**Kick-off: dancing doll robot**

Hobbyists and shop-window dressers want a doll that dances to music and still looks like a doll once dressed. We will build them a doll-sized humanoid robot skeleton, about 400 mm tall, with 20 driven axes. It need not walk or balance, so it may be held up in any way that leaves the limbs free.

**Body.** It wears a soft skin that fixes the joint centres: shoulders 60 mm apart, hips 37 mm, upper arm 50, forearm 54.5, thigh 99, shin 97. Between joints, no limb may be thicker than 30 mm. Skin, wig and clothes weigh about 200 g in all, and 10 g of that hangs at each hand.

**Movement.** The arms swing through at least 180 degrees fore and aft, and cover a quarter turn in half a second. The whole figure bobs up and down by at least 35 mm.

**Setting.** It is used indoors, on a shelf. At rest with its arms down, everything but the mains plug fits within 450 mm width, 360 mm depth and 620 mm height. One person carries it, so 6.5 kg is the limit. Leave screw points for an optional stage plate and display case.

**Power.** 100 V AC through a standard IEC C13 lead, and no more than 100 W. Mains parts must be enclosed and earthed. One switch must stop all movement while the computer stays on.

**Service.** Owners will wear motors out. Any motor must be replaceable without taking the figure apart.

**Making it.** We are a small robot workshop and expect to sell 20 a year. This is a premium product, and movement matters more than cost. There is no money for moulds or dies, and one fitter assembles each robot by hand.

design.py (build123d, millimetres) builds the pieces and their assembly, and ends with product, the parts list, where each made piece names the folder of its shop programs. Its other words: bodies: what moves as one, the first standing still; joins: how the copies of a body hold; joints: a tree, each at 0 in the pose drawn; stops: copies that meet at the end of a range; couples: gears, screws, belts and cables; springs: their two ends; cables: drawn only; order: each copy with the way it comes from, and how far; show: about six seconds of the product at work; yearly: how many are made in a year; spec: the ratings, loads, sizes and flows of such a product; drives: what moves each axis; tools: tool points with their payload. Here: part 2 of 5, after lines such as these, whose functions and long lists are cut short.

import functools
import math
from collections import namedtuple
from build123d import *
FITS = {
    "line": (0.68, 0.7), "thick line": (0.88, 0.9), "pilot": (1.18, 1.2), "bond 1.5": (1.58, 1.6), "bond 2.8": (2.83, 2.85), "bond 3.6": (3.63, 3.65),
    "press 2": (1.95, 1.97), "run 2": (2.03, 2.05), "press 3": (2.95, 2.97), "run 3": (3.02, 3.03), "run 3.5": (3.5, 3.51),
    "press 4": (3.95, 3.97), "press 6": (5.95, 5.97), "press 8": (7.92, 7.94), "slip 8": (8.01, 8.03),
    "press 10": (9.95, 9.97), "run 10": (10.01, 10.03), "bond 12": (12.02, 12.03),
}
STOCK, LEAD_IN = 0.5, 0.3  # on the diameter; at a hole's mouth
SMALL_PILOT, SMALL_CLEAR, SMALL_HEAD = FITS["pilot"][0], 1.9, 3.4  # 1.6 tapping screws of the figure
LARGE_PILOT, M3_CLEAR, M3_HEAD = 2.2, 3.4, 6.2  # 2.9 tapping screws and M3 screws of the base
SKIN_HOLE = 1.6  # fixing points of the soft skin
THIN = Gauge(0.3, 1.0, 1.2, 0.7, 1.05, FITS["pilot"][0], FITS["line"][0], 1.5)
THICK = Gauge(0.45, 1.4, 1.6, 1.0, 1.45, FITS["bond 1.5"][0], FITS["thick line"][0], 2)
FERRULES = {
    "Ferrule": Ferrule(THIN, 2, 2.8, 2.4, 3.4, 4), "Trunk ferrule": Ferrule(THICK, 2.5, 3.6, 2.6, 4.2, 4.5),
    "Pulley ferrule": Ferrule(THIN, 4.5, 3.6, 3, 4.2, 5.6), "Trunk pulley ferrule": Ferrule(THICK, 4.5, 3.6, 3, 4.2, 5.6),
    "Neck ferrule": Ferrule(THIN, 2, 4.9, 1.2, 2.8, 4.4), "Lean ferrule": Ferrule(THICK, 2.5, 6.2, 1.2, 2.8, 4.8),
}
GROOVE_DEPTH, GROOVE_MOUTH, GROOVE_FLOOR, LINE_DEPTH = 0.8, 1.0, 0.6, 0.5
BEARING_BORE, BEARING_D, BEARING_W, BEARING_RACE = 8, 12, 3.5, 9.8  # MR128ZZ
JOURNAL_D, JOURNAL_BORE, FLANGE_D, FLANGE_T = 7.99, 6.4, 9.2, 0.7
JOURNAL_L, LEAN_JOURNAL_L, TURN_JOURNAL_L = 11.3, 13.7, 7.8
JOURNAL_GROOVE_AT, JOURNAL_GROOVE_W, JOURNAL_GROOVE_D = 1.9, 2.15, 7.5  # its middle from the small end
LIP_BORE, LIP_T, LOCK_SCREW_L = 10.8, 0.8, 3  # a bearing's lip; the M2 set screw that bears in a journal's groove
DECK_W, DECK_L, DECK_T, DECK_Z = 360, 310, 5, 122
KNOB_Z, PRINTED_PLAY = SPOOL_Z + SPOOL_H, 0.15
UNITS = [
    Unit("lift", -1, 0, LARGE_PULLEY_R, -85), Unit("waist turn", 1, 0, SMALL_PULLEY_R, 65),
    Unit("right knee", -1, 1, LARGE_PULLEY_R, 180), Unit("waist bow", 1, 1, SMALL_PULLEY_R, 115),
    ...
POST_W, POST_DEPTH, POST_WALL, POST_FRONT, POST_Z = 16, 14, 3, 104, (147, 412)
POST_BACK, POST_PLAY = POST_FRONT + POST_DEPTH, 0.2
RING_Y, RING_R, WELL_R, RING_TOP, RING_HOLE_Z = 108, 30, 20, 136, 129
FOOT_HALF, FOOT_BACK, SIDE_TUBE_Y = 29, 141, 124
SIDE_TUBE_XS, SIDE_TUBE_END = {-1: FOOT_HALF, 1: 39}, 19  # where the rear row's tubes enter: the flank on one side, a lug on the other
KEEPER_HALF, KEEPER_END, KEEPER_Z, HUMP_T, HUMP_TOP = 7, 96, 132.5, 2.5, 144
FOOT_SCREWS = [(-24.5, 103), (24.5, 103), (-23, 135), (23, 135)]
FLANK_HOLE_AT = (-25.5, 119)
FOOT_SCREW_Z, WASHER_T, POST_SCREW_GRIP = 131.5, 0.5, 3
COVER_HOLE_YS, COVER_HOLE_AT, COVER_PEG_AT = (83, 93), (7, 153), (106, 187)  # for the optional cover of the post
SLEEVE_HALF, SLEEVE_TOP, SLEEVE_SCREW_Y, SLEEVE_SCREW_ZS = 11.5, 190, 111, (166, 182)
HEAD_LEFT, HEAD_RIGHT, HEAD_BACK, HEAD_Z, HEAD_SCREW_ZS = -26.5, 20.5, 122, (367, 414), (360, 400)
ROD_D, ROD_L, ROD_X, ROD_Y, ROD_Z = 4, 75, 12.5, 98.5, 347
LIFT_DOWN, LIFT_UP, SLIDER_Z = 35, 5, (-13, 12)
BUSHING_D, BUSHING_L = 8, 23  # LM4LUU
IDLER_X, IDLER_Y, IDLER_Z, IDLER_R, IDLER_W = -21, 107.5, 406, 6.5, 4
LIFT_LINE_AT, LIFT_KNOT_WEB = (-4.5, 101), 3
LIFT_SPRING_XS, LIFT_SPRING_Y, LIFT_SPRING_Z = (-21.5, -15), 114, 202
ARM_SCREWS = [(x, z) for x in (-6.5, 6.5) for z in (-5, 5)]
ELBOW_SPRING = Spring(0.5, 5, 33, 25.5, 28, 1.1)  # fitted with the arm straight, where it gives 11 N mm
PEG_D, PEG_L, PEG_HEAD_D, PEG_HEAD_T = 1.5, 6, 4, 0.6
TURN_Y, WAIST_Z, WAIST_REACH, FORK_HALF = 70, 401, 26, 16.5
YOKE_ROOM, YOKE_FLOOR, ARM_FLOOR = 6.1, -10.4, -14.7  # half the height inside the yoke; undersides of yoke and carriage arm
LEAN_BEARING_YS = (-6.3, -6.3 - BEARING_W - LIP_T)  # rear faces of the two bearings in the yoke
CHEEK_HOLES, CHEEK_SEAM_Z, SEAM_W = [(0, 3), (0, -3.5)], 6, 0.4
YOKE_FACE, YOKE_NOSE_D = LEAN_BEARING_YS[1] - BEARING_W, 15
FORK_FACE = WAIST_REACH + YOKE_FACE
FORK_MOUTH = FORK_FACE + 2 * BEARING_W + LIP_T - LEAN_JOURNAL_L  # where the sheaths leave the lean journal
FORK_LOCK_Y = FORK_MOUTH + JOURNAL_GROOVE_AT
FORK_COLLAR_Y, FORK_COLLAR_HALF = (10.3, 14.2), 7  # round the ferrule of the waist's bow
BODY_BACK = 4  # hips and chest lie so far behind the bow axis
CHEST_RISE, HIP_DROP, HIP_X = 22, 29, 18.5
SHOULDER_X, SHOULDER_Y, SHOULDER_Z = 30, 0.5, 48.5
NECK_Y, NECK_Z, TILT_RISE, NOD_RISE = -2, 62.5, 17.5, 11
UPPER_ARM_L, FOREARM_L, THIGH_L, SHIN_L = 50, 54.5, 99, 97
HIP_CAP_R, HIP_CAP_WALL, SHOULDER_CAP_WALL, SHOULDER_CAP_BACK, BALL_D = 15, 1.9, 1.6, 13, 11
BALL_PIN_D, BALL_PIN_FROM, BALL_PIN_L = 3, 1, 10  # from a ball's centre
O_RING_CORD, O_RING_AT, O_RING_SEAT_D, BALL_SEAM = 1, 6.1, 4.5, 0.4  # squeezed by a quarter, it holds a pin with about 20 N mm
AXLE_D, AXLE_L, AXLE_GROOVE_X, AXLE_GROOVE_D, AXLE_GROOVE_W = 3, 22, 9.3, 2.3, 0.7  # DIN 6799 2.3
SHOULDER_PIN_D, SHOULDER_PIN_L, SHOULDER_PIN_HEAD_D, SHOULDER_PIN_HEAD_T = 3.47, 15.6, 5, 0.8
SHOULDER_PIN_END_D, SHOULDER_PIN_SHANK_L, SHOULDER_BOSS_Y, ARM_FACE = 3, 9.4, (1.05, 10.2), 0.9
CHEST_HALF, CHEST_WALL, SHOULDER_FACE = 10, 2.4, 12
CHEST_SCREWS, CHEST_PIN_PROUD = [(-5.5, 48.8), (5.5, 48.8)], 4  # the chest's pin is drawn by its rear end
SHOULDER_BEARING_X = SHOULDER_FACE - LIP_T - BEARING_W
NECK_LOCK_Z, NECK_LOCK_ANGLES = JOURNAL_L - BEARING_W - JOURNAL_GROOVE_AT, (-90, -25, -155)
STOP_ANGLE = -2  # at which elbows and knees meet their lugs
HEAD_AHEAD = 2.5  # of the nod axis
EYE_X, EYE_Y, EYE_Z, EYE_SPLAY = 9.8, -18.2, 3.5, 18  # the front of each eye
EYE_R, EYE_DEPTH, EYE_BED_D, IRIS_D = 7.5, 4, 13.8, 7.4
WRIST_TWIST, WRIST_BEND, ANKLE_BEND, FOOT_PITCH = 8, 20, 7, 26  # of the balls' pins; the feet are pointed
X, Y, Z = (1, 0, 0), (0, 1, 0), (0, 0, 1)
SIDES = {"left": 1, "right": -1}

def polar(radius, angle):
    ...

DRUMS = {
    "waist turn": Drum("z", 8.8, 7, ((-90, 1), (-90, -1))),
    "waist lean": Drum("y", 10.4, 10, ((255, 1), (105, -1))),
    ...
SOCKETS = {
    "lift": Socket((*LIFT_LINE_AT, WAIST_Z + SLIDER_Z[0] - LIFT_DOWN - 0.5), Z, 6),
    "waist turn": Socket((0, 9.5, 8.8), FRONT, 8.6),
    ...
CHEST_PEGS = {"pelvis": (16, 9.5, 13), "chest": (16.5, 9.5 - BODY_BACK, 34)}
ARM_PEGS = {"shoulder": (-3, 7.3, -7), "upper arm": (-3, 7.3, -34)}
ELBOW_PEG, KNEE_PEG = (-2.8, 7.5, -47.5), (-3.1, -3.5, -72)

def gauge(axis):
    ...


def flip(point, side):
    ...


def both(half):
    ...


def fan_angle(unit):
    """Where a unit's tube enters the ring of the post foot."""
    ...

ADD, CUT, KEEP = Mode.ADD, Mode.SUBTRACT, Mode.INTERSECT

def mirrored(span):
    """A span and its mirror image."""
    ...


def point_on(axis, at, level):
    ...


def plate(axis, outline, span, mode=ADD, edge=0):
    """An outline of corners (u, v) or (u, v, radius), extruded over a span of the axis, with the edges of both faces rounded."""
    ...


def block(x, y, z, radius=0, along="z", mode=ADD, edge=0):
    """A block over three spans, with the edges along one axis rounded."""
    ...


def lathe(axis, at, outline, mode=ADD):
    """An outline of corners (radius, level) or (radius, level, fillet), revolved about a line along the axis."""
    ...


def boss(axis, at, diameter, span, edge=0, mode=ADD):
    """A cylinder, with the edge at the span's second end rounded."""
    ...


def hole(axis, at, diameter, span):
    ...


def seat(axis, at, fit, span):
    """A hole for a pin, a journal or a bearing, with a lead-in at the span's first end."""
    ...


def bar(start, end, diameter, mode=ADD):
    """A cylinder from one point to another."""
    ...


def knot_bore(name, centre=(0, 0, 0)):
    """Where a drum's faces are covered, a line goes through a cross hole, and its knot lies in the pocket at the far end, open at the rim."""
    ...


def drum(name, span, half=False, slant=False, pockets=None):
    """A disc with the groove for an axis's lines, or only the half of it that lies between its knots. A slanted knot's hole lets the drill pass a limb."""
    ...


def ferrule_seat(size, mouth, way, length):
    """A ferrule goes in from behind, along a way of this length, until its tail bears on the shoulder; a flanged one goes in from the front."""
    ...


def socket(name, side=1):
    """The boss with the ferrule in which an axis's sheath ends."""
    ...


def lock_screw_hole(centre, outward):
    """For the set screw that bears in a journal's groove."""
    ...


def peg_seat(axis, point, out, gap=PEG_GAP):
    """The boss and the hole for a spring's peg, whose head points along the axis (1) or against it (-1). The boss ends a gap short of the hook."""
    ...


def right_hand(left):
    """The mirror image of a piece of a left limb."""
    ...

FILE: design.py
# ---------------------------------------------------------------- post and lift
def make_post_foot():
    """The ring that gathers the tubes, the sleeve that holds the post, and the anchor of the lift's springs."""
    post_x, post_y = (-POST_W / 2 - 2 * POST_PLAY, POST_W / 2), (POST_FRONT - POST_PLAY, POST_BACK + POST_PLAY)
    sleeve_y, base = (POST_FRONT - 3, HEAD_BACK), DECK_Z
    with BuildPart() as part:
        boss("z", (0, RING_Y), 2 * RING_R, (base, RING_TOP), edge=1.5)
        block(both(FOOT_HALF), (RING_Y - 3, FOOT_BACK), (base, RING_TOP), 4)
        plate("z", [(FOOT_HALF - 1, SIDE_TUBE_Y - 12), (SIDE_TUBE_XS[1], SIDE_TUBE_Y - 3, 2), (SIDE_TUBE_XS[1], SIDE_TUBE_Y + 8, 2), (FOOT_HALF - 1, SIDE_TUBE_Y + 8)], (base, RING_TOP - 2))
        plate("y", [(6, RING_TOP), (FOOT_HALF - 4, RING_TOP), (FOOT_HALF - 7, HUMP_TOP - 1.5, 3), (6, HUMP_TOP, 2)], (FOOT_BACK - HUMP_T, FOOT_BACK))  # hump behind the screw
        plate("y", [(-20, RING_TOP), (20, RING_TOP), (SLEEVE_HALF, POST_Z[0] + 5), (-SLEEVE_HALF, POST_Z[0] + 5)], (RING_Y, 130))
        block(both(SLEEVE_HALF), sleeve_y, (POST_Z[0] - 1.5, SLEEVE_TOP), 1.5)
        plate("y", [(-8.2, 180), (-SLEEVE_HALF, 180), (-SLEEVE_HALF, 192), (-25, 199, 2), (-25, 209, 2), (-SLEEVE_HALF, 209), (-SLEEVE_HALF, 221, 1), (-8.2, 221)], (HEAD_BACK - 4.5, HEAD_BACK))
        block((-SLEEVE_HALF, -8.2), (POST_FRONT, HEAD_BACK - 1), (SLEEVE_TOP - 2, 221), 1, "x")
        block((-24, -SLEEVE_HALF), (LIFT_SPRING_Y - 3, HEAD_BACK - 4), (LIFT_SPRING_Z - 5, LIFT_SPRING_Z - 1.5))
        for x in LIFT_SPRING_XS:  # an eye for each spring's hook
            block((x - 1, x + 1), (LIFT_SPRING_Y - 2.2, LIFT_SPRING_Y + 2.2), (LIFT_SPRING_Z - 4, LIFT_SPRING_Z + 2.3), 1.5, "x")
            hole("x", (LIFT_SPRING_Y, LIFT_SPRING_Z - 0.2), 1.4, (x - 1, x + 1))
        with BuildSketch(Plane.XY.offset(base + 2)) as well:
            with Locations((0, RING_Y)):
                Circle(WELL_R)
                Rectangle(2 * WELL_R, WELL_R, align=(Align.CENTER, Align.MAX), mode=KEEP)
        extrude(well.sketch, POST_Z[0] - 1.5 - base - 2, mode=CUT)
        block(both(KEEPER_HALF), (RING_Y - WELL_R - 4, KEEPER_END), (KEEPER_Z, RING_TOP), 4)  # holds the sheaths down in the well
        plate("y", [(-24, base), (24, base), (24, 132), (15, 135), (6, POST_Z[0] - 1.5), (-6, POST_Z[0] - 1.5), (-15, 135), (-24, 132)], (RING_Y + 2, 127.5), CUT)
        block(both(POST_W / 2 - POST_WALL), (post_y[0], POST_BACK - POST_WALL), (RING_TOP, POST_Z[0]), mode=CUT)
        block(post_x, post_y, (POST_Z[0], 221), mode=CUT)
        block(both(1.5), (sleeve_y[0], POST_FRONT), (162, SLEEVE_TOP), mode=CUT)
        for unit in UNITS[2:]:  # the sheaths pass through; their sleeves end outside
            centre, way = Vector(0, RING_Y, RING_HOLE_Z), Vector(*polar(1, fan_angle(unit)))
            bar(centre + way * (WELL_R - 0.5), centre + way * (RING_R + 0.5), gauge(unit.axis).way, CUT)
        for side, x in SIDE_TUBE_XS.items():
            hole("x", (SIDE_TUBE_Y, RING_HOLE_Z), THICK.way, (side * SIDE_TUBE_END, side * x))
        for y in COVER_HOLE_YS:
            hole("z", (0, y), LARGE_PILOT, (RING_TOP - 4.5, RING_TOP))
        hole("z", FLANK_HOLE_AT, SKIN_HOLE, (RING_TOP - 2, RING_TOP))
        for side in SIDES.values():
            hole("y", (side * COVER_HOLE_AT[0], COVER_HOLE_AT[1]), LARGE_PILOT, (sleeve_y[0], POST_FRONT))
            boss("x", COVER_PEG_AT, 3, (side * SLEEVE_HALF, side * (SLEEVE_HALF + 3)), edge=0.5)
        for at in FOOT_SCREWS:
            hole("z", at, M3_CLEAR, (base, RING_TOP))
            hole("z", at, M3_HEAD, (FOOT_SCREW_Z, RING_TOP))
        for z in SLEEVE_SCREW_ZS:
            hole("x", (SLEEVE_SCREW_Y, z), M3_CLEAR, (0, SLEEVE_HALF))
            hole("x", (SLEEVE_SCREW_Y, z), M3_HEAD, (POST_W / 2 + POST_SCREW_GRIP, SLEEVE_HALF))
    return part.part


def make_post():
    """An open channel, about the foot of its back; the sheaths run up inside it."""
    foot, top = POST_Z
    with BuildPart() as part:
        block(both(POST_W / 2), (0, POST_DEPTH), (0, top - foot))
        block(both(POST_W / 2 - POST_WALL), (POST_WALL, POST_DEPTH), (0, top - foot), mode=CUT)
        for z in SLEEVE_SCREW_ZS:
            hole("x", (POST_BACK - SLEEVE_SCREW_Y, z - foot), 3, (-POST_W / 2, 0))  # M3
        for z in HEAD_SCREW_ZS:
            hole("y", (0, z - foot), 3, (0, POST_WALL))  # M3
    return part.part


def make_post_head():
    """Caps the post; holds the lift's rods, and the idler in its left side."""
    low, high = WAIST_Z + SLIDER_Z[0] - LIFT_DOWN, WAIST_Z + SLIDER_Z[1] + LIFT_UP
    with BuildPart() as part:
        block((HEAD_LEFT, HEAD_RIGHT), (POST_FRONT, HEAD_BACK), HEAD_Z, 3, "y")
        fillet(part.faces().sort_by(Axis.Y)[-1].edges(), 2)
        block(both(16.5), (POST_FRONT, HEAD_BACK), (low - 6, HEAD_Z[0] + 1))
        block((-ROD_X, LIFT_LINE_AT[0] + 3), (LIFT_LINE_AT[1] - 3, POST_FRONT - POST_PLAY), (low - 6, low))
        for x in both(ROD_X):
            plate("z", [(x - 4, ROD_Y - 4, 3.5), (x + 4, ROD_Y - 4, 3.5), (x + 4, POST_FRONT), (x - 4, POST_FRONT)], (low - 6, low))
            plate("z", [(x - 4, ROD_Y - 4, 3.5), (x + 4, ROD_Y - 4, 3.5), (x + 4, POST_FRONT + 5), (x - 4, POST_FRONT + 5)], (high, ROD_Z + ROD_L))
            block((x - 4, x + 4), (POST_FRONT, POST_FRONT + 5), (HEAD_Z[1], high))
            seat("z", (x, ROD_Y), "press 4", (ROD_Z + ROD_L, high))
            seat("z", (x, ROD_Y), "press 4", (low, ROD_Z))
        socket("lift")
        block(both(POST_W / 2 + POST_PLAY), (POST_FRONT - 2 * POST_PLAY, POST_BACK), (low - 6, POST_Z[1]), mode=CUT)
        block((-24.5, -11.8), (LIFT_SPRING_Y - 3.5, LIFT_SPRING_Y + 3.5), (low - 6, IDLER_Z - 8), mode=CUT)  # way for the chains
        block((-24.5, -11.8), (LIFT_SPRING_Y, HEAD_BACK), (low - 6, HEAD_Z[0]), mode=CUT)
        block((IDLER_X - IDLER_W / 2 - 0.3, IDLER_X + IDLER_W / 2 + 0.3), (POST_FRONT, LIFT_SPRING_Y + 3.5), (IDLER_Z - 9, HEAD_Z[1]), mode=CUT)
        seat("x", (IDLER_Y, IDLER_Z), "press 3", (HEAD_LEFT, HEAD_LEFT + 12))
        hole("x", (IDLER_Y, IDLER_Z), 2, (HEAD_LEFT, 0))  # to drive the pin out
        for z in HEAD_SCREW_ZS:
            hole("y", (0, z), M3_CLEAR, (POST_BACK, HEAD_BACK))
            hole("y", (0, z), M3_HEAD, (POST_BACK + POST_SCREW_GRIP, HEAD_BACK))
    return part.part


def make_idler():
    with BuildPart() as part:
        half, rim = IDLER_W / 2, IDLER_R + 1
        lathe("z", (0, 0), [(0, -half), (rim, -half), (rim, -1.2), (IDLER_R - 0.5, -0.9), (IDLER_R - 0.5, 0.9), (rim, 1.2), (rim, half), (0, half)])
        seat("z", (0, 0), "run 3", (half, -half))
    return part.part


def make_carriage():
    """Runs on the rods; its origin lies on the waist's turning axis."""
    rod_y = ROD_Y - TURN_Y
    cord_y, line = IDLER_Y - IDLER_R - TURN_Y, (LIFT_LINE_AT[0], LIFT_LINE_AT[1] - TURN_Y)
    with BuildPart() as part:
        block(both(18), (rod_y - 5.2, rod_y + 5.2), SLIDER_Z, 4)
        block((IDLER_X - 2.5, -14), (cord_y - 2.5, cord_y + 2.5), (SLIDER_Z[0], SLIDER_Z[0] + 4), 1.5)
        for x in both(ROD_X):
            seat("z", (x, rod_y), "slip 8", (SLIDER_Z[1], SLIDER_Z[1] - BUSHING_L))
            hole("z", (x, rod_y), ROD_D + 1.5, SLIDER_Z)
        hole("z", (IDLER_X, cord_y), 1.8, SLIDER_Z)
        hole("z", line, THIN.knot_hole, (SLIDER_Z[0], SLIDER_Z[0] + LIFT_KNOT_WEB))  # the lift's line is knotted above this web
        hole("z", line, THICK.knot_pocket, (SLIDER_Z[0] + LIFT_KNOT_WEB, SLIDER_Z[1]))
        for at in ARM_SCREWS:
            hole("y", at, SMALL_PILOT, (rod_y - 5.2, rod_y))
    return part.part


def make_carriage_arm():
    """A clevis that reaches forward to the waist."""
    back = ROD_Y - TURN_Y - 5.2
    with BuildPart() as part:
        plate("y", [(-18, 13, 5), (-18, ARM_FLOOR, 12), (18, ARM_FLOOR, 12), (18, 13, 5)], (back - 2, back))
        for diameter, neck, span in ((15, 4.5, (ARM_FLOOR, YOKE_FLOOR - 0.5)), (10, 5, (10.3, 13))):
            boss("z", (0, 0), diameter, span)
            plate("z", [(-neck, 0), (neck, 0), (neck, back - 7, 6), (neck + 4, back - 2), (-neck - 4, back - 2), (-neck, back - 7, 6)], span)
        block(both(2), (back - 3.5, back - 2), (-11, 11))
        # A strut carries the ferrule and ties the two jaws together; its front corners clear the turning yoke
        plate("z", [(-2.7, 9.5), (2.7, 9.5), (4, 11), (4, 13.5), (-4, 13.5), (-4, 11)], (YOKE_FLOOR - 0.5, 10.5))
        boss("z", (0, 0), FLANGE_D + 0.4, (YOKE_FLOOR - 0.5, YOKE_FLOOR))
        seat("z", (0, 0), "press 8", (ARM_FLOOR, YOKE_FLOOR))
        seat("z", (0, 0), "press 3", (13, 10.3))
        hole("z", (0, 17.5), 2.4, (ARM_FLOOR, YOKE_FLOOR))
        socket("waist turn")
        for at in ARM_SCREWS:
            hole("y", at, SMALL_CLEAR, (back - 2, back))
    return part.part


def journal(length, grooved):
    """A hollow shaft through which sheaths pass, standing on the top face of its flange."""
    radius, bore = JOURNAL_D / 2, JOURNAL_BORE / 2
    with BuildPart() as part:
        lathe("z", (0, 0), [(bore, -FLANGE_T), (FLANGE_D / 2, -FLANGE_T), (FLANGE_D / 2, 0), (radius, 0), (radius, length - LEAD_IN), (radius - LEAD_IN, length), (bore, length)])
        if grooved:
            low, high = (length - JOURNAL_GROOVE_AT + half for half in both(JOURNAL_GROOVE_W / 2))
            lathe("z", (0, 0), [(JOURNAL_GROOVE_D / 2, low), (radius, low), (radius, high), (JOURNAL_GROOVE_D / 2, high)], CUT)
    return part.part


def make_journal():
    return journal(JOURNAL_L, True)


def make_lean_journal():
    return journal(LEAN_JOURNAL_L, True)


def make_turn_journal():
    return journal(TURN_JOURNAL_L, False)


# ---------------------------------------------------------------- waist and trunk
def make_waist_yoke():
    """Turns on the carriage arm, and holds the two bearings about which the waist leans, one on each side of a lip."""
    (rear, front), cheek = LEAN_BEARING_YS, FORK_HALF - 2
    with BuildPart() as part:
        drum("waist turn", (7.9, 10))
        for x in mirrored((cheek, FORK_HALF)):
            plate("x", [(-11.3, -7.4, 4), (4, -7.4, 7), (4, 12, 2), (-6.5, 12, 4), (-11.3, 5, 4)], x, edge=0.6)
            for at in CHEEK_HOLES:
                hole("x", at, SKIN_HOLE, x)
        for x in mirrored((FORK_HALF - SEAM_W, FORK_HALF)):
            block(x, both(12), (CHEEK_SEAM_Z, CHEEK_SEAM_Z + SEAM_W), mode=CUT)
        boss("z", (0, 0), 16, (YOKE_FLOOR, -YOKE_ROOM))
        block(both(8), (-10.3, 0), (YOKE_FLOOR, -YOKE_ROOM))
        block(both(cheek), (-10.3, 4), (YOKE_ROOM, 7.9))
        block(both(8), (-10.3, rear), both(7.9))
        boss("y", (0, 0), YOKE_NOSE_D, (-10.3, YOKE_FACE))
        block((-FORK_HALF, -6.5), (YOKE_FACE, -10.3), both(3))
        seat("z", (0, 0), "bond 12", (YOKE_FLOOR, YOKE_FLOOR + BEARING_W))
        hole("z", (0, 0), LIP_BORE, (YOKE_FLOOR, -YOKE_ROOM))
        seat("z", (0, 0), "run 3", (10, YOKE_ROOM))
        seat("y", (0, 0), "bond 12", (YOKE_FACE, front))
        hole("y", (0, 0), FITS["bond 12"][0], (rear, rear - BEARING_W))
        hole("y", (0, 0), LIP_BORE, (YOKE_FACE, rear))
        socket("waist lean")
    return part.part


def make_waist_fork():
    """Leans on the yoke; the pelvis bows between its cheeks. On the left its back steps round the pelvis's drum."""
    inner = FORK_HALF - 3.4
    with BuildPart() as part:
        boss("y", (0, 0), 13.6, (FORK_FACE - 0.3, FORK_MOUTH))
        plate("z", [(-FORK_HALF, 6.6), (9.9, 6.6), (9.9, 10.3), (FORK_HALF, 10.3), (FORK_HALF, 13.4), (0, 13.4), (0, 9.2), (-FORK_HALF, 9.2)], both(4.5))
        plate("y", [(3, -4.5), (7, -FORK_COLLAR_HALF, 2), (FORK_HALF, -FORK_COLLAR_HALF, 2), (FORK_HALF, FORK_COLLAR_HALF, 2), (7, FORK_COLLAR_HALF, 2), (3, 4.5)], FORK_COLLAR_Y)
        hole("y", (0, 0), YOKE_NOSE_D + 0.6, (FORK_FACE - 0.3, FORK_COLLAR_Y[1]))
        for x, back in (((FORK_HALF, inner), 13.4), ((-FORK_HALF, -inner), 9.2)):
            plate("x", [(back, 4.5), (-4.5, 4.5, 4.4), (-4.5, -4.5, 4.4), (back, -4.5)], x)
            seat("x", (0, 0), "press 3", x)
        boss("y", (0, 0), FLANGE_D + 0.5, (FORK_FACE - 0.3, FORK_FACE))
        drum("waist lean", (9.2, FORK_FACE - 0.3), half=True, pockets=(FORK_MOUTH, FORK_FACE))
        seat("y", (0, 0), "press 8", (FORK_FACE, FORK_MOUTH))
        lock_screw_hole((0, FORK_LOCK_Y, 0), Z)
        socket("waist bow")
    return part.part


WING_SCREW, COVER_SCREW = (10, 11.5), (1.9, -15)

def make_pelvis():
    """The column from belly to hips; the sheaths part in its open front."""
    hip, chest = (BODY_BACK, -HIP_DROP), (0, CHEST_RISE)
    with BuildPart() as part:
        for side in SIDES.values():
            def x(inner, outer):
                return side * inner, side * outer
            boss("x", (0, 0), 12.6, x(8, 12.8))
            plate("x", [(-8, 14.5), (-8, -4, 3), (-4.5, -12), (1.5, -12), (1.5, -5), (4.5, -3, 2), (4.5, 3, 2), (1.5, 5), (1.5, 9), (4, 13.2), (9.8, 13.2), (9.8, 14.5)], x(4.7, 8))
            # Wing: fixing points of the skin, and the peg of a chest spring.
            block(x(8, 17), (-7, -3), (7.5, 14.5), 1, "x")
            block(x(16.5, 21), (-6, -3.5), (8.5, 22), 1.2, "y")
            block(x(13.5, 18.5), (-3.5, 7), (11, 14.5))
            peg_seat("y", tuple(flip(CHEST_PEGS["pelvis"], side)), 1)
            hole("y", (side * 18.8, 19.5), SKIN_HOLE, (-7, -3))
            hole("y", (side * 13.5, 10), SKIN_HOLE, (-7, -3))
            hole("y", (side * WING_SCREW[0], WING_SCREW[1]), SMALL_PILOT, (-7, -3))
        drum("waist bow", (10.2, 12.8), half=True)
        for side in SIDES.values():
            seat("x", (0, 0), "run 3", (side * 12.8, side * 4.7))
        # Belly plate and back plate: the chest leans between them.
        plate("y", [(-8, 14), (8, 14), (8, 17), (3.6, 30, 4.4), (-3.6, 30, 4.4), (-8, 17)], (-8, -4.8))
        plate("y", [(-8, 13.2), (8, 13.2), (8, 14.5), (4.5, 17), (4.5, 26.5, 4.4), (-4.5, 26.5, 4.4), (-4.5, 17), (-8, 14.5)], (7.3, 9.8))
        block(both(1.6), (-8, -5.5), (4, 14))  # middle rib, which runs on to a block above the sheath cover
        block(both(1), (-8, -6), (-8, 4))
        plate("x", [(-8, -8, 0.6), (-8, -11, 0.6), (-4.5, -11), (-4.5, -12), (-2.5, -12), (-2.5, -10.5), (-5.5, -8)], both(2.5))
        plate("x", [(-7.5, 14), (-4.8, 14), (-4.8, 12.5), (-3.2, 12.5), (-3.2, 10.1), (-7.5, 10.1)], both(2.1))
        seat("y", chest, "press 3", (9.8, 7.3))
        seat("y", chest, "press 3", (-4.8, -6.8))
        socket("chest lean")
        # Guide block and the boss of the hip axle.
        block(both(7.5), (-4.5, 1.5), (-14.5, -12), 1.2)
        block(both(3.4), (-4.5, -1.5), (-18, -12))
        block(both(2.5), (-4.5, 1.5), (-20.7, -12))
        block(both(6.8), (-1.7, 3.7), (-18, -14), 1.2)
        plate("x", [(-3, -12), (1.5, -12), (8, -24), (-3, -26)], both(2.5))
        boss("x", hip, 16, both(2.5))
        seat("x", hip, "press 3", (2.5, -2.5))
        for side in SIDES.values():
            def x(inner, outer):
                return side * inner, side * outer
            block(x(3.6, 8), (-8, -2.6), (-20.7, -8), mode=CUT)
            block(x(2.3, 5.9), (1, 5), (-14, -9), mode=CUT)  # way in for the ferrule
            plate("x", [(1, -8), (1.5, -8), (3.5, -14), (3.5, -15), (1, -15)], x(5.9, 7.5))  # gusset from the side wall to the ferrules' block
            hole("y", (side * COVER_SCREW[0], COVER_SCREW[1]), SMALL_PILOT, (-4.5, -0.9))
            socket("thigh swing", side)
    return part.part


def make_sheath_cover():
    """Keeps the legs' sheaths in the grooves of the pelvis."""
    with BuildPart() as part:
        plate("y", [(-7.3, -12.3, 1.5), (7.3, -12.3, 1.5), (7.3, -18, 1.5), (3, -18), (3, -21, 1), (-3, -21, 1), (-3, -18), (-7.3, -18, 1.5)], (-6, -4.5))
        block(both(3), (-7, -6), (-21, -17.5), 1, "y")
        for x in both(COVER_SCREW[0]):
            hole("y", (x, COVER_SCREW[1]), SMALL_CLEAR, (-6, -4.5))
    return part.part


CHEST_FRONT = [(-12, 10), (-13.7, 23.5), (-10, 57)]  # the face of the chest, from the bottom up
CHEST_PLATE_T, SEAM_STEP, CHEST_BLEND = 2, (6.5, 28), 0.6
EAR_SCREW, FLANK_SCREW = (-8.8, 28.5), (-10.5, 22)


def make_chest():
    """A box with the bearings of neck and shoulders, open behind the chest plate."""
    bottom, crease, top = CHEST_FRONT
    inner, shoulder, neck = CHEST_HALF - CHEST_WALL, (SHOULDER_Y, SHOULDER_Z), (0, NECK_Y)
    bearing_z, arm_socket = NECK_Z - BEARING_W, SOCKETS["shoulder turn"]
    with BuildPart() as part:
        plate("x", [bottom, crease, (crease[0] + CHEST_PLATE_T, crease[1]), (top[0] + CHEST_PLATE_T, top[1]), (top[0] + CHEST_PLATE_T, bearing_z),
                    (10.5, bearing_z, 3), (13.5, 45, 10), (13.5, 34, 8), (6.5, 10)], both(CHEST_HALF), edge=CHEST_BLEND)
        plate("x", [(-9.5, 8), (-11.5, crease[1]), (-14, crease[1]), (-14, 44), (-5.8, 44), (-5.8, bearing_z - 2), (8.8, bearing_z - 2), (11.5, 44), (11.5, 34), (4, 8)], both(inner), CUT)
        block(both(3.6), (-14, -5), (40, 52), mode=CUT)
        # The lugs on which it leans; the front one is the drum.
        drum("chest lean", (-8.5, -5.9))
        plate("y", [(-9, 4.5, 1.5), (-5.5, 3), (5.5, 3), (9, 4.5, 1.5), (9, 11), (-9, 11)], (-8.5, -5.9))
        plate("y", [(-4.5, -4.5, 4.4), (4.5, -4.5, 4.4), (4.5, 3), (9, 7), (9, 11), (-9, 11), (-9, 7), (-4.5, 3)], (0.5, 3))
        for span in ((-5.9, -8.5), (3, 0.5)):
            seat("y", (0, 0), "run 3", span)
        # The neck's bearing shows at the front, between two bosses.
        boss("z", neck, 16, (bearing_z, NECK_Z))
        block(both(2.7), (4, 10.3), (bearing_z - 2, NECK_Z), 1)
        block(both(9), (-12, -5.8), (bearing_z, NECK_Z), mode=CUT)
        for side in SIDES.values():
            def x(near, far):
                return side * near, side * far
            boss("y", (side * 9.3, 60.5), 5, (2, -6.5), edge=1.5)
            boss("x", shoulder, 19.5, x(CHEST_HALF - 0.5, SHOULDER_FACE), edge=0.6)
            seat("x", shoulder, "bond 12", x(inner, SHOULDER_BEARING_X + BEARING_W))  # from inside: the lip keeps the arm on
            hole("x", shoulder, LIP_BORE, x(inner - 0.5, SHOULDER_FACE))
            block(x(CHEST_HALF, 18.4), (-2.2, 3.2), (30.6, 34.6), 1, "y")
            block(x(15.9, 18.4), (-2.2, 3.2), (32, 37.3), 1, "y")
            peg_seat("y", tuple(flip(CHEST_PEGS["chest"], side)), 1)
            ferrule_seat(FERRULES["Ferrule"], flip(arm_socket.mouth, side), arm_socket.way, arm_socket.length)
            block(x(inner, CHEST_HALF), (-3, 2.5), (18.5, 29), 1.5, "x", CUT)  # way for that sheath
            block(x(CHEST_HALF, 19), (-11, -8.8), (13, 18.5), 1, "y")  # fixing point of the skin
            hole("y", (side * 16.5, 15.5), SKIN_HOLE, (-11, -8.8))
            hole("x", EAR_SCREW, SMALL_CLEAR, x(inner, CHEST_HALF))
            hole("x", FLANK_SCREW, SMALL_PILOT, x(inner - 1.5, CHEST_HALF))
            hole("y", (side * 6.5, 7), SMALL_PILOT, (-8.5, -5.9))
        for at in CHEST_SCREWS:
            hole("y", at, SMALL_PILOT, (-12, -5.8))
        seat("z", neck, "bond 12", (NECK_Z, bearing_z))
        hole("z", neck, LIP_BORE, (bearing_z, 55))
        hole("z", neck, FLANGE_D + 0.6, (bearing_z, 44))
        socket("head turn")
    return part.part


def make_chest_plate():
    _, crease, top = CHEST_FRONT
    low = crease[1] + 0.3
    with BuildPart() as part:
        plate("x", [crease, (crease[0] + CHEST_PLATE_T, crease[1]), (top[0] + CHEST_PLATE_T, top[1]), top], both(CHEST_HALF), edge=CHEST_BLEND)
        plate("y", [(-CHEST_HALF, low), (CHEST_HALF, low), (CHEST_HALF, top[1], 1), (-CHEST_HALF, top[1], 1)], (-20, 0), KEEP)
        for x in mirrored((3.6, CHEST_HALF - CHEST_WALL - 0.2)):  # ears for the side screws
            block(x, (-12, EAR_SCREW[0] + 2), (EAR_SCREW[1] - 2.3, EAR_SCREW[1] + 2.3))
            hole("x", EAR_SCREW, SMALL_PILOT, x)
        for x in mirrored((SEAM_STEP[0], CHEST_HALF)):  # the step in the seam
            plate("y", [(x[0], SEAM_STEP[1]), (x[1], SEAM_STEP[1]), (x[1], SEAM_STEP[1] + 0.5), (x[0], SEAM_STEP[1] + 0.5)], (-20, -12.6), CUT)
        for x in mirrored((SEAM_STEP[0] - 0.5, SEAM_STEP[0])):
            block(x, (-20, -12.7), (low, SEAM_STEP[1] + 0.5), mode=CUT)
        block(both(3.5), (-20, 0), (40, 45.5), mode=CUT)
        plate("x", [(-11, 36.5), (-14.5, 37, 1), (-14.5, 42, 0.5), (-13, 42, 0.5), (-13, 40), (-11, 40)], both(2))  # hook for the skin
        for at in CHEST_SCREWS:
            hole("y", at, SMALL_CLEAR, (-20, 0))
            hole("y", at, SMALL_HEAD - 0.2, (-20, -9.9))
    return part.part


# ---------------------------------------------------------------- neck and head
def make_neck():
    """Turns on the chest's bearing, on whose top face its origin lies."""
    with BuildPart() as part:
        drum("head turn", (0.5, 3.1))
        boss("z", (0, 0), FLANGE_D + 0.5, (0, 0.5))
        plate("z", [(*polar(7.2, 22.5 + 45 * corner), 1.5) for corner in range(8)], (3.1, 10.8))
        for y in mirrored((1.9, 4.4)):
            plate("y", [(-5.5, 10.8), (5.5, 10.8), (3.3, TILT_RISE + 3.6, 3.4), (-3.3, TILT_RISE + 3.6, 3.4)], y)
            seat("y", (0, TILT_RISE), "press 2", sorted(y, reverse=True))
        seat("z", (0, 0), "press 8", (0, JOURNAL_L - BEARING_W + 0.2))
        plate("x", [(1.9, 7), (4.4, 8), (8, 8.5), (8, 12.5), (4.4, 12), (1.9, 9)], (-0.3, 1.9), CUT)  # way for the nod's sheath
        for angle in NECK_LOCK_ANGLES:
            lock_screw_hole((0, 0, NECK_LOCK_Z), (*polar(1, angle), 0))
        socket("head tilt")
        knot_bore("head turn")
    return part.part


def make_neck_cross():
    with BuildPart() as part:
        drum("head tilt", both(1.6))
        plate("x", [(-1.6, 3), (1.6, 3), (1.6, 4.4), (5.5, 4.4), (7.5, 6.5), (3.5, 7.5), (3.5, NOD_RISE + 3.5, 3.4), (-3.5, NOD_RISE + 3.5, 3.4), (-3.5, 7.5), (-1.6, 4.4)], both(1.5))
        plate("x", [(4.7, 4.4), (5.6, 2.9), (8.8, 4.7), (7.7, 6.5), (4.7, 4.8)], (-1.5, 3.1))
        seat("y", (0, 0), "run 2", (1.6, -1.6))
        seat("x", (0, NOD_RISE), "run 2", (1.5, -1.5))
        socket("head nod")
        knot_bore("head tilt")
    return part.part


STEM_HALF, STEM_Z, STEM_ROOF_T = 3, (9, 17), 1.5


def make_head_mount():
    """Nods on the neck cross; the head is screwed down on its square stem."""
    nod = DRUMS["head nod"]
    with BuildPart() as part:
        block(both(4.4), both(3.5), (4.2, STEM_Z[0]))
        hole("x", (0, 0), 2 * nod.radius + 0.8, (nod.level - GROOVE_MOUTH / 2, nod.level + GROOVE_MOUTH / 2))  # a line passes under the stem
        drum("head nod", (1.8, 4.4))
        plate("x", [(-3.5, -3.5, 3.4), (3.5, -3.5, 3.4), (3.5, 6), (-3.5, 6)], (-4.4, -1.8))
        block(both(STEM_HALF), both(STEM_HALF), STEM_Z, 0.8)
        chamfer(part.faces().sort_by(Axis.Z)[-1].edges(), 0.5)
        hole("z", (0, 0), SMALL_PILOT, (STEM_Z[1], STEM_Z[1] - 5.5))
        for x in ((4.4, 1.8), (-1.8, -4.4)):
            seat("x", (0, 0), "press 2", x)
    return part.part


# The head from chin to crown: height, half width, front, back, where it is widest, fullness of the face.
HEAD_ROWS = [(-19, 1, -17.3, -15.3, -16.3, 2), (-17.7, 4.6, -19.6, -10, -15, 2), (-15.2, 8.6, -20.6, -4.5, -12.5, 2), (-12, 12.2, -21, 1, -9.5, 2.1),
             (-8, 15.4, -21.3, 7, -6.5, 2.2), (-3, 18, -21.2, 15, -3.5, 2.4), (4, 20, -21, 22.5, -0.5, 2.5), (13, 21.2, -22.3, 26, 1, 2.5),
             (21, 21, -22.3, 26, 1.5, 2.4), (29, 18.4, -19, 23, 2, 2.2), (35, 13.4, -13.3, 17, 2, 2), (38.5, 7.2, -6.2, 10.2, 2, 2), (39.7, 1, 0.8, 3.2, 2, 2)]
# Swellings and hollows of the face: x, z, half width, half height below and above, height.
FACE_RELIEF = [(0, -4.5, 2.1, 2.4, 5, 3.4),  # nose
               (0, -11, 4.5, 2.5, 2.5, 0.5),  # mouth
               (EYE_X, 4.5, 6, 4.5, 4, -0.8), (-EYE_X, 4.5, 6, 4.5, 4, -0.8),  # eye hollows
               (10, -5, 5, 4, 4, 0.7), (-10, -5, 5, 4, 4, 0.7)]  # cheeks
LIPS = [(-20.2, -10.6, 6.8, 1.6), (-20, -11.8, 5.8, 1.7)]  # y and z of the middle, half width, thickness
EYE_OUTLINE = [(-4.7, -1.2), (-3.3, 2.4), (0.4, 3.7), (4, 2.6), (5.3, 0.8), (3.6, -2.5), (0, -3.7), (-3.2, -3.1)]
HEAD_WALL = 2.2
SEAM = [(-30, 27.5), (-11, 25, 16), (5, 9, 14), (8, -3), (8, -25)]  # where face and crown cap part, in y and z
MAGNET_D, MAGNET_T, MAGNET_X, MAGNET_AT = 3, 2, 16.5, (-3.5, 17.5)
CROWN_PEG_D, CROWN_PEG_L, CROWN_PEG_X, CROWN_PEG_AT, CROWN_SLOT_PLAY = 2.5, 3, 17, (0.3, 13.7), 0.6


def head_row(z):
    """The head's sizes at a height, on a curve through its rows that never overshoots them."""
    k = max(i for i, row in enumerate(HEAD_ROWS[:-1]) if row[0] <= z)
    step = HEAD_ROWS[k + 1][0] - HEAD_ROWS[k][0]
    t = (z - HEAD_ROWS[k][0]) / step

    def slope(i, column):
        rates = [(b[column] - a[column]) / (b[0] - a[0]) for a, b in zip(HEAD_ROWS[max(i - 1, 0):i + 1], HEAD_ROWS[max(i - 1, 0) + 1:i + 2])]
        return 2 * rates[0] * rates[-1] / (rates[0] + rates[-1]) if rates[0] * rates[-1] > 0 else 0

    return [(1 + 2 * t) * (1 - t) ** 2 * HEAD_ROWS[k][c] + t * t * (3 - 2 * t) * HEAD_ROWS[k + 1][c]
            + step * t * (1 - t) * ((1 - t) * slope(k, c) - t * slope(k + 1, c)) for c in range(1, 6)]


def head_section(z, wall):
    """A level outline of the head, or of the room inside it."""
    half, front, back, widest, fullness = head_row(z)
    below, above = head_row(z - 0.1 * bool(wall)), head_row(z + 0.1 * bool(wall))
    half, front, back = (size + way * wall * math.hypot(1, (b - a) / 0.2) for size, way, a, b in zip((half, front, back), (-1, 1, -1), below, above))
    turns = [180, 150, 120, 100, 82, 67, 54, 43, 34, 26, 19, 13, 8.5, 5, 2.5] if not wall else [180, 150, 120, 90, 60, 30]
    points = []
    for turn in [-angle for angle in turns] + [0] + turns[:0:-1]:
        along, across = polar(1, turn)
        if along > 0:
            x = half * across
            y = widest + (front - widest) * (1 - abs(across) ** fullness) ** (1 / fullness)
            y -= sum(height * math.exp(-((x - at_x) / width) ** 2 - ((z - at_z) / (down if z < at_z else up)) ** 2)
                     for at_x, at_z, width, down, up, height in FACE_RELIEF) * min(3 * along, 1) * (not wall)
        else:
            x, y = half * across, widest - (back - widest) * along
        points.append(Vector(x, y, z))
    angles = [-angle for angle in turns] + [0] + turns[:0:-1] + [180]
    return Wire([Edge.make_spline(points, periodic=True, parameters=[(angle + 180) / 360 for angle in angles])])


@functools.cache
def head_shell():
    """The hollow head, open under the jaw for the neck."""
    levels = [-19, -18.7, -18.1, -17.3, -16.2, -15, -13.5, -12, -10.5, -9, -7.5, -6, -4.5, -3, -1.3, 0.7, 3, 5.5, 8.5, 11.5, 14.5, 17.5, 20.5, 23.5, 26.5, 29.3, 31.8, 34, 35.7, 37.2, 38.4, 39.2, 39.7]
    with BuildPart() as part:
        add(Solid.make_loft([head_section(z, 0) for z in levels]))
        add(Solid.make_loft([head_section(z, HEAD_WALL) for z in (-12, -9, -5, 0, 6, 12, 19, 25, 30, 33.5, 35.5)]), mode=CUT)
        plate("z", [(-11.5, -13, 11), (11.5, -13, 11), (11.5, 17, 11), (-11.5, 17, 11)], (-25, 0), CUT)
        plate("x", [(-11, -10.5), (-14.9, -14, 2), (-14.9, -25), (0, -25), (0, -10.5)], both(10), CUT)  # room for the neck in a nod
    return part.part


def eye_place(side):
    """At the front of an eye, with z pointing out of the face."""
    return Pos(side * EYE_X, EYE_Y, EYE_Z) * Rot(0, 0, side * EYE_SPLAY) * Rot(90, 0, 0)


def magnet_place(side):
    """On the seam, with z into the crown cap."""
    return Pos(side * MAGNET_X, *MAGNET_AT) * Rot(-45, 0, 0)


def seam_bosses(way):
    """On one side of the seam, bosses for the magnets and for the crown cap's two pegs, which keep it from sliding."""
    along, bore = Vector(0, way, way).normalized(), CROWN_PEG_D + 2 * PRINTED_PLAY
    for side in SIDES.values():
        magnet, peg = magnet_place(side).position, Vector(side * CROWN_PEG_X, *CROWN_PEG_AT)
        bar(magnet, magnet + along * 3.5, 6)
        bar(peg, peg + along * 3.5, 5.5)
        bar(magnet, magnet + along * MAGNET_T, MAGNET_D + 0.1, CUT)
        if way > 0:
            bar(peg, peg - along * CROWN_PEG_L, CROWN_PEG_D)
        elif side > 0:
            bar(peg, peg + along * 3.5, bore, CUT)
        else:  # a slot takes up the scatter of the pegs' distance
            with BuildSketch(Plane(peg, x_dir=X, z_dir=along)) as slot:
                SlotOverall(bore + CROWN_SLOT_PLAY, bore)
            extrude(slot.sketch, 3.5, mode=CUT)


def make_head_face():
    with BuildPart() as part:
        add(head_shell())
        plate("x", [*SEAM, (-30, -25)], both(30), KEEP)
        for side in SIDES.values():
            # Ear: a tilted disc with a rolled rim and a hollow.
            with BuildPart(mode=Mode.PRIVATE) as ear:
                with BuildSketch():
                    Polygon((-3.5, -7), (1.2, -6.3), (4.8, 1), (3.8, 6), (-3.5, 5.5), align=None)
                    fillet(vertices(), 2.4)
                extrude(amount=1.2, both=True)
                fillet(ear.edges().filter_by(Axis.Z, reverse=True), 0.9)
                with Locations((0.5, 0.8, side * 5.4)):
                    Sphere(5, mode=CUT)
            add(Pos(side * 21.2, 0, 2.5) * Rot(0, 0, -side * 42) * Rot(0, 90, 0) * Rot(0, 0, 90) * ear.part)
            # The eye's opening, and the bed of the eyeball behind it.
            bar((eye_place(side) * Pos(0, 0, -1.8)).position, (eye_place(side) * Pos(0, 0, 0.2 - EYE_DEPTH)).position, EYE_BED_D)
            with BuildSketch(Plane.XZ.offset(11)) as opening:
                with BuildLine():
                    corners = [(side * (EYE_X + x), EYE_Z + z) for x, z in EYE_OUTLINE]
                    Spline(*corners, periodic=True)
                make_face()
            extrude(opening.sketch, 15, mode=CUT)
            with Locations(eye_place(side) * Pos(0, 0, -EYE_R)):
                Sphere(EYE_R + 0.05, rotation=(90, 0, 0), mode=CUT)
        for y, z, half, thick in LIPS:
            with BuildSketch(Plane.XY.offset(z)) as lip:
                with BuildLine():
                    ThreePointArc((-half, y + 1.2), (0, y - thick), (half, y + 1.2))
                    Line((half, y + 1.2), (-half, y + 1.2))
                make_face()
            revolve(lip.sketch, Axis((0, y + 1.2, z), X))
        back, half, low, roof = HEAD_AHEAD + 4.8, STEM_HALF + PRINTED_PLAY, STEM_Z[0] + 0.5, STEM_Z[1] + STEM_ROOF_T
        plate("x", [(-20.8, 13), (HEAD_AHEAD - 5, 13), (HEAD_AHEAD - 5, low), (back, low), (back, roof), (-20.8, roof)], both(4.8))
        block(both(half), (HEAD_AHEAD - half, HEAD_AHEAD + half), (low, STEM_Z[1]), 0.8, mode=CUT)
        hole("z", (0, HEAD_AHEAD), SMALL_CLEAR, (STEM_Z[1], roof))
        seam_bosses(-1)
    return part.part


def make_crown_cap():
    with BuildPart() as part:
        add(head_shell())
        plate("x", [*SEAM, (40, -25), (40, 50), (-30, 50)], both(30), KEEP)
        seam_bosses(1)
    return part.part


# ---------------------------------------------------------------- arms
LOCK_X, LOCK_WAY = SHOULDER_BEARING_X + JOURNAL_L - JOURNAL_GROOVE_AT - SHOULDER_X, (0, -0.6, 0.8)  # of the screw in a shoulder's collar
LOCK_NOTCH_X, LOCK_NOTCH_R, LOCK_NOTCH_W = -14.7, 7.8, 4
SHOULDER_CAP_SCREW = (-7, 4.5)


def make_left_shoulder():
    """Turns in the chest; the arm spreads on its back plate. The origin lies where the two axes cross."""
    bearing_face, pad = SHOULDER_BEARING_X + BEARING_W - SHOULDER_X, SHOULDER_CAP_BACK - SHOULDER_CAP_WALL
    with BuildPart() as part:
        drum("shoulder turn", (-17.7, -15.1))
        boss("x", (0, 0), FLANGE_D + 0.5, (bearing_face, -17.7))
        boss("x", (0, 0), 19, (-15.1, -9.9), edge=1)
        with BuildSketch(Plane((LOCK_NOTCH_X, 0, 0), x_dir=LOCK_WAY, z_dir=X)) as notch:  # round the lock screw
            with Locations((LOCK_NOTCH_R, 0)):
                Rectangle(LOCK_NOTCH_W, LOCK_NOTCH_W, align=(Align.MIN, Align.CENTER))
        extrude(notch.sketch, 5, mode=CUT)
        plate("y", [(-10.5, -8.3), (8.3, -8.3, 8.2), (8.3, 8.3, 8.2), (-10.5, 8.3)], (2.9, 5.5))
        boss("y", (0, 0), 6, SHOULDER_BOSS_Y)
        block((-10.6, -8.5), (-3, 0.9), both(2.3))
        block((-10, -4), (5.5, pad), (1.5, 7.5), 1.5, "y")  # pad for the cap
        peg_seat("y", ARM_PEGS["shoulder"], 1)
        seat("x", (0, 0), "press 8", (bearing_face, -10.9))
        block((-11, -9.8), (1.4, 2.9), both(2.4), mode=CUT)  # way for the elbow's sheath
        seat("y", (0, 0), "run 3.5", SHOULDER_BOSS_Y[::-1])
        hole("y", SHOULDER_CAP_SCREW, SMALL_PILOT, (pad, 6))
        lock_screw_hole((LOCK_X, 0, 0), LOCK_WAY)
        socket("shoulder spread")
        knot_bore("shoulder turn")
    return part.part


def make_right_shoulder():
    return right_hand(make_left_shoulder())


def make_left_shoulder_cap():
    """A dish behind the shoulder, cut away where the arm and its spring swing."""
    with BuildPart() as part:
        for inset, mode in ((0, ADD), (SHOULDER_CAP_WALL, CUT)):
            radius = 11.3 - inset
            with BuildPart(mode=Mode.PRIVATE) as dish:
                plate("y", [(-16, -radius), (radius, -radius, radius - 0.1), (radius, radius, radius - 0.1), (-16, radius)], (2, SHOULDER_CAP_BACK - inset))
                fillet(dish.faces().sort_by(Axis.Y)[-1].edges().filter_by(lambda edge: edge.center().X > -15), 3.5 - inset)
            add(dish.part, mode=mode)
        block((-17, -9.7), (0, 14), both(12), mode=CUT)
        fillet(part.faces().sort_by(Axis.X)[0].edges().filter_by(lambda edge: edge.center().Y > 3), 0.6)
        plate("y", [(-6, -12), (-6, 0), (0, 12), (13, 12), (13, -12)], (0, 4), CUT)
        plate("x", [(0, -12), (9.2, -12), (9.2, 2, 2), (4, 7), (0, 7)], (-6, 13), CUT)
        block((-17, -5), (0, 9.2), (-12, 0), mode=CUT)
        hole("y", SHOULDER_CAP_SCREW, SMALL_CLEAR, (10, SHOULDER_CAP_BACK))
    return part.part


def make_right_shoulder_cap():
    return right_hand(make_left_shoulder_cap())


ANCHOR_SCREW = (-1, -18.5)  # pins down the tails of the knotted lines, as two do on the chest


def make_left_upper_arm():
    elbow = (0, -UPPER_ARM_L)
    with BuildPart() as part:
        with BuildPart(mode=Mode.PRIVATE) as tongue:
            drum("elbow return", (-4.3, -1.3))
        add(Pos(0, *elbow) * tongue.part)
        drum("shoulder spread", (-2.3, ARM_FACE))
        lathe("y", (0, 0), [(0, -2.3), (6.6, -2.3), (6.6, -7.8, 4), (0, -8.3)])
        block(both(3.5), (-6, 0.9), (-14, -5.5), 1.6)
        plate("y", [(-6.3, -12.5, 1), (-3.5, -12.5), (-3.5, -11.5), (3.5, -11.5), (4.8, -15), (4.8, -21.5, 1), (-4.5, -21.5), (-4.5, -18), (-6.3, -18, 1)], (-5, 3.5), edge=0.6)
        plate("y", [(-4.3, -20), (3.5, -20), (2.3, -26, 5), (2.3, -40.5), (-1.3, -40.5), (-1.3, -44.5), (-4.3, -44.5)], (-3.5, 3.4), edge=0.6)
        boss("x", (-1.3, -31), 9.5, (-4.3, 3), edge=1)
        block((2.3, 5.5), (-0.5, 2), (-40.2, -35.5), 1, "y")  # fixing point of the skin
        hole("y", (3.8, -37.8), SMALL_PILOT, (-0.5, 2))
        block((1.5, 3), (0, 3.4), (-38.5, -34))  # wall beside the ferrule
        hole("x", (-1.3, -31), SKIN_HOLE, (3, 1))
        peg_seat("y", ARM_PEGS["upper arm"], 1)
        hole("y", (0, 0), FITS["press 3"][0], (ARM_FACE, -5.8))  # the pin's step seats on its square mouth
        seat("x", elbow, "run 3", (-1.3, -4.3))
        hole("y", ANCHOR_SCREW, SMALL_PILOT, (-5, -1))
        plate("y", [(-0.6, -11), (2.4, -11), (2.4, -20.5), (5, -20.5), (5, -34), (-0.6, -34)], (0.9, 3.5), CUT)  # groove for the elbow's sheath
        socket("elbow")
        knot_bore("shoulder spread")
        knot_bore("elbow return", (0, *elbow))
    return part.part


def make_right_upper_arm():
    return right_hand(make_left_upper_arm())


def make_left_forearm():
    cuff = -FOREARM_L + 4.8
    with BuildPart() as part:
        boss("x", (0, 0), 12.5, (1.8, 4.8), edge=1.5)
        plate("y", [(1.8, -2), (5.8, -2, 1), (5.8, -17.5), (4.8, -19.5), (1.8, -19.5)], (-1.5, 3.6), edge=0.6)
        boss("x", (0, 0), 11, (-4.6, -6.3), edge=0.6)
        plate("y", [(-6.2, 0), (-4.6, 0), (-4.6, -11), (-3, -11), (-3, -21), (-6.2, -16, 3)], both(3.2))
        block((-4.2, 3.3), (-4.1, 3.8), (-39, -9.5), 2, edge=0.6)
        block((-1, 3), (-2, 3), (-10, -6))
        drum("elbow", (-1, 1.8))
        knot_bore("elbow")
        lug = 3.4 - 11.5 * math.tan(math.radians(STOP_ANGLE))  # meets the back of the upper arm
        plate("x", [(lug, 5), (7, 3.5), (6, 11.5, 1), (lug, 11.5)], (-1, 1.8))
        lathe("z", (0, 0), [(0, -33), (3, -33), (4.2, -40, 10), (4.2, cuff, 0.5), (0, cuff)])
        plate("y", [(2.5, -23), (5.8, -24.5, 1), (5.8, -29.5, 1), (2.5, -31)], (-0.9, 2.6))  # fixing points of the skin
        hole("x", (1, -27), SKIN_HOLE, (5.8, 2))
        hole("x", (-0.5, -35), SMALL_PILOT, (4.2, 1))
        peg_seat("y", ELBOW_PEG, 1, ELBOW_SPRING.outer / 2)
        for x in ((-6.3, -4.6), (-1, 4.2)):
            seat("x", (0, 0), "press 3", x)
        hole("x", (0, 0), 2, (4.2, 4.8))  # to drive the pin out
        ball_seat(-FOREARM_L, 1)
    return part.part


def make_right_forearm():
    return right_hand(make_left_forearm())


def ball_seat(centre, way):
    """The cup for a wrist or ankle ball at a level, the bore for its pin, which points up or down, and the seat of the O-ring that brakes it."""
    with Locations((0, 0, centre)):
        Sphere(BALL_D / 2, mode=CUT)
    floor = centre + way * (O_RING_AT + 0.6 * O_RING_CORD)
    hole("z", (0, 0), O_RING_SEAT_D, (centre, floor))
    hole("z", (0, 0), FITS["run 3"][0], (floor, centre + way * (BALL_PIN_FROM + BALL_PIN_L + 1)))


def ball(bend):
    """A ball with a seam round it, and the holes for two pins: one up, one down and bent toward +x."""
    floor, half = BALL_D / 2 - BALL_SEAM, BALL_SEAM / 2
    with BuildPart() as part:
        Sphere(BALL_D / 2, rotation=(90, 0, 0))
        lathe("y", (0, 0), [(floor, -half), (BALL_D, -half), (BALL_D, half), (floor, half)], CUT)
        for angle in (90, bend - 90):
            along, up = polar(1, angle)
            bar(Vector(along, 0, up) * BALL_PIN_FROM, Vector(along, 0, up) * BALL_D / 2, FITS["press 3"][0], CUT)
    return part.part


def make_wrist_ball():
    return ball(WRIST_BEND)


def make_ankle_ball():
    return ball(ANKLE_BEND)


def oval(axis, level, u, v):
    """An ellipse across an axis, over two spans."""
    points = [point_on(axis, (sum(u) / 2 + along * (u[1] - u[0]), sum(v) / 2 + across * (v[1] - v[0])), level) for along, across in (polar(0.5, angle) for angle in range(0, 360, 30))]
    return Face(Wire([Edge.make_spline(points, periodic=True, parameters=list(range(13)))]))


def digit(root, tip, thick, thin):
    """A finger's or toe's bone: a taper with round ends."""
    root, tip = Vector(root), Vector(tip)
    length, way = (tip - root).length, (tip - root).normalized()
    across = way.cross(Vector(X)).normalized()
    with BuildSketch(Plane(root, x_dir=way, z_dir=way.cross(across))) as sketch:
        Polygon((-thick / 2, 0), (length, 0), (length, thin / 2), (-thick / 2, thick / 2), align=None)
        for at, size in (((length, thin / 2), thin), ((-thick / 2, thick / 2), thick)):
            fillet(sketch.vertices().sort_by_distance((*at, 0))[0], 0.42 * size)
    revolve(sketch.sketch, Axis(root, way))


# The palm below the wrist, its back toward +x: height, across its thickness, across its width.
PALM_ROWS = [(-3.5, (-3.2, 3.2), (-3.8, 3.8)), (-7, (-4.2, 3.6), (-5, 4.6)), (-11, (-4.8, 3.6), (-6.8, 5.8)), (-15, (-3.8, 3.4), (-7.6, 6.7)),
             (-18.5, (-2.6, 3), (-7.9, 7.2)), (-21, (-1.6, 2.4), (-7.6, 7)), (-22.5, (-0.6, 1.4), (-6, 5.5))]
FINGERS = [((0.5, -5, -18), (0.6, -6.3, -27), (0.6, -7.4, -36), 3.8, 2.2), ((0.6, -1.5, -18), (0.2, -1.9, -28), (-1.4, -2.2, -37.5), 3.8, 2.2),
           ((0.4, 1.9, -18), (-0.2, 2.4, -27), (-1.8, 2.9, -35.5), 3.6, 2.1), ((0, 4.8, -17), (-0.8, 6.2, -24.5), (-2.8, 7.4, -31), 3.3, 2),
           ((-1.4, -2.8, -9), (-3.6, -7.4, -16), (-5.6, -10, -24.5), 5.4, 2.7)]  # the last is the thumb


@functools.cache
def make_left_hand():
    with BuildPart() as part:
        loft([oval("z", *row) for row in PALM_ROWS])
        for root, knuckle, tip, thick, thin in FINGERS:
            middle = (thick + thin) / 2
            digit(root, Vector(knuckle) + (Vector(knuckle) - Vector(root)).normalized() * 0.6, thick, middle - 0.25)
            digit(knuckle, tip, middle + 0.15, thin)
        ball_seat(0, -1)
    return part.part


def make_right_hand():
    return right_hand(make_left_hand())


def make_shoulder_pin():
    """Its shank runs in the shoulder; its knurled end is pressed into the arm up to the step."""
    shank, end, head = SHOULDER_PIN_D / 2, SHOULDER_PIN_END_D / 2, SHOULDER_PIN_HEAD_D / 2
    with BuildPart() as part:
        lathe("z", (0, 0), [(0, -SHOULDER_PIN_HEAD_T), (head, -SHOULDER_PIN_HEAD_T), (head, 0), (shank, 0), (shank, SHOULDER_PIN_SHANK_L), (end, SHOULDER_PIN_SHANK_L),
                            (end, SHOULDER_PIN_L - LEAD_IN), (end - LEAD_IN, SHOULDER_PIN_L), (0, SHOULDER_PIN_L)])
    return part.part


def make_spring_peg():
    """Stands on the underside of its head."""
    radius, head = PEG_D / 2, PEG_HEAD_D / 2
    with BuildPart() as part:
        lathe("z", (0, 0), [(0, -PEG_HEAD_T), (head, -PEG_HEAD_T), (head, 0), (radius, 0), (radius, PEG_L - LEAD_IN), (radius - LEAD_IN, PEG_L), (0, PEG_L)])
    return part.part


# ---------------------------------------------------------------- legs
def make_hip_axle():
    radius, half = AXLE_D / 2, AXLE_L / 2
    with BuildPart() as part:
        lathe("z", (0, 0), [(0, -half), (radius - LEAD_IN, -half), (radius, LEAD_IN - half), (radius, half - LEAD_IN), (radius - LEAD_IN, half), (0, half)])
        for low, high in mirrored((AXLE_GROOVE_X, AXLE_GROOVE_X + AXLE_GROOVE_W)):
            lathe("z", (0, 0), [(AXLE_GROOVE_D / 2, low), (radius, low), (radius, high), (AXLE_GROOVE_D / 2, high)], CUT)
    return part.part


CAP_PEG_X, CAP_PEG_Z, CAP_PEG_HALF = 11.3, 0.7, 2.7  # a square peg, on whose end two magnets hold the hip cap

def make_left_hip_link():
    """Swings on the axle; the thigh spreads on its tongue. The origin lies at the hip's centre."""
    clip = AXLE_GROOVE_X - HIP_X - 0.1
    with BuildPart() as part:
        drum("thigh swing", (-15.7, -13.1))
        plate("y", [(-13.1, -5.5), (5.5, -5.5, 5.4), (5.5, 5.5, 5.4), (-13.1, 5.5)], both(2.7))
        block((4, CAP_PEG_X), both(CAP_PEG_HALF), (CAP_PEG_Z - CAP_PEG_HALF, CAP_PEG_Z + CAP_PEG_HALF))
        hole("x", (0, CAP_PEG_Z), MAGNET_D + 0.1, (CAP_PEG_X, CAP_PEG_X - MAGNET_T))
        plate("z", [(-13.1, -2.7), (-13.1, -4.5), (-10.5, -6), (-8.7, -5.5), (-8.7, -2.7)], (2, 5.5))  # carries the ferrule's boss
        block((clip, -6.8), (-2.7, 2.7), both(3.2), mode=CUT)  # room for the clip
        seat("x", (0, 0), "run 3", (-15.7, clip))
        seat("y", (0, 0), "run 3", (2.7, -2.7))
        socket("thigh spread")
        knot_bore("thigh swing")
    return part.part


def make_right_hip_link():
    return right_hand(make_left_hip_link())
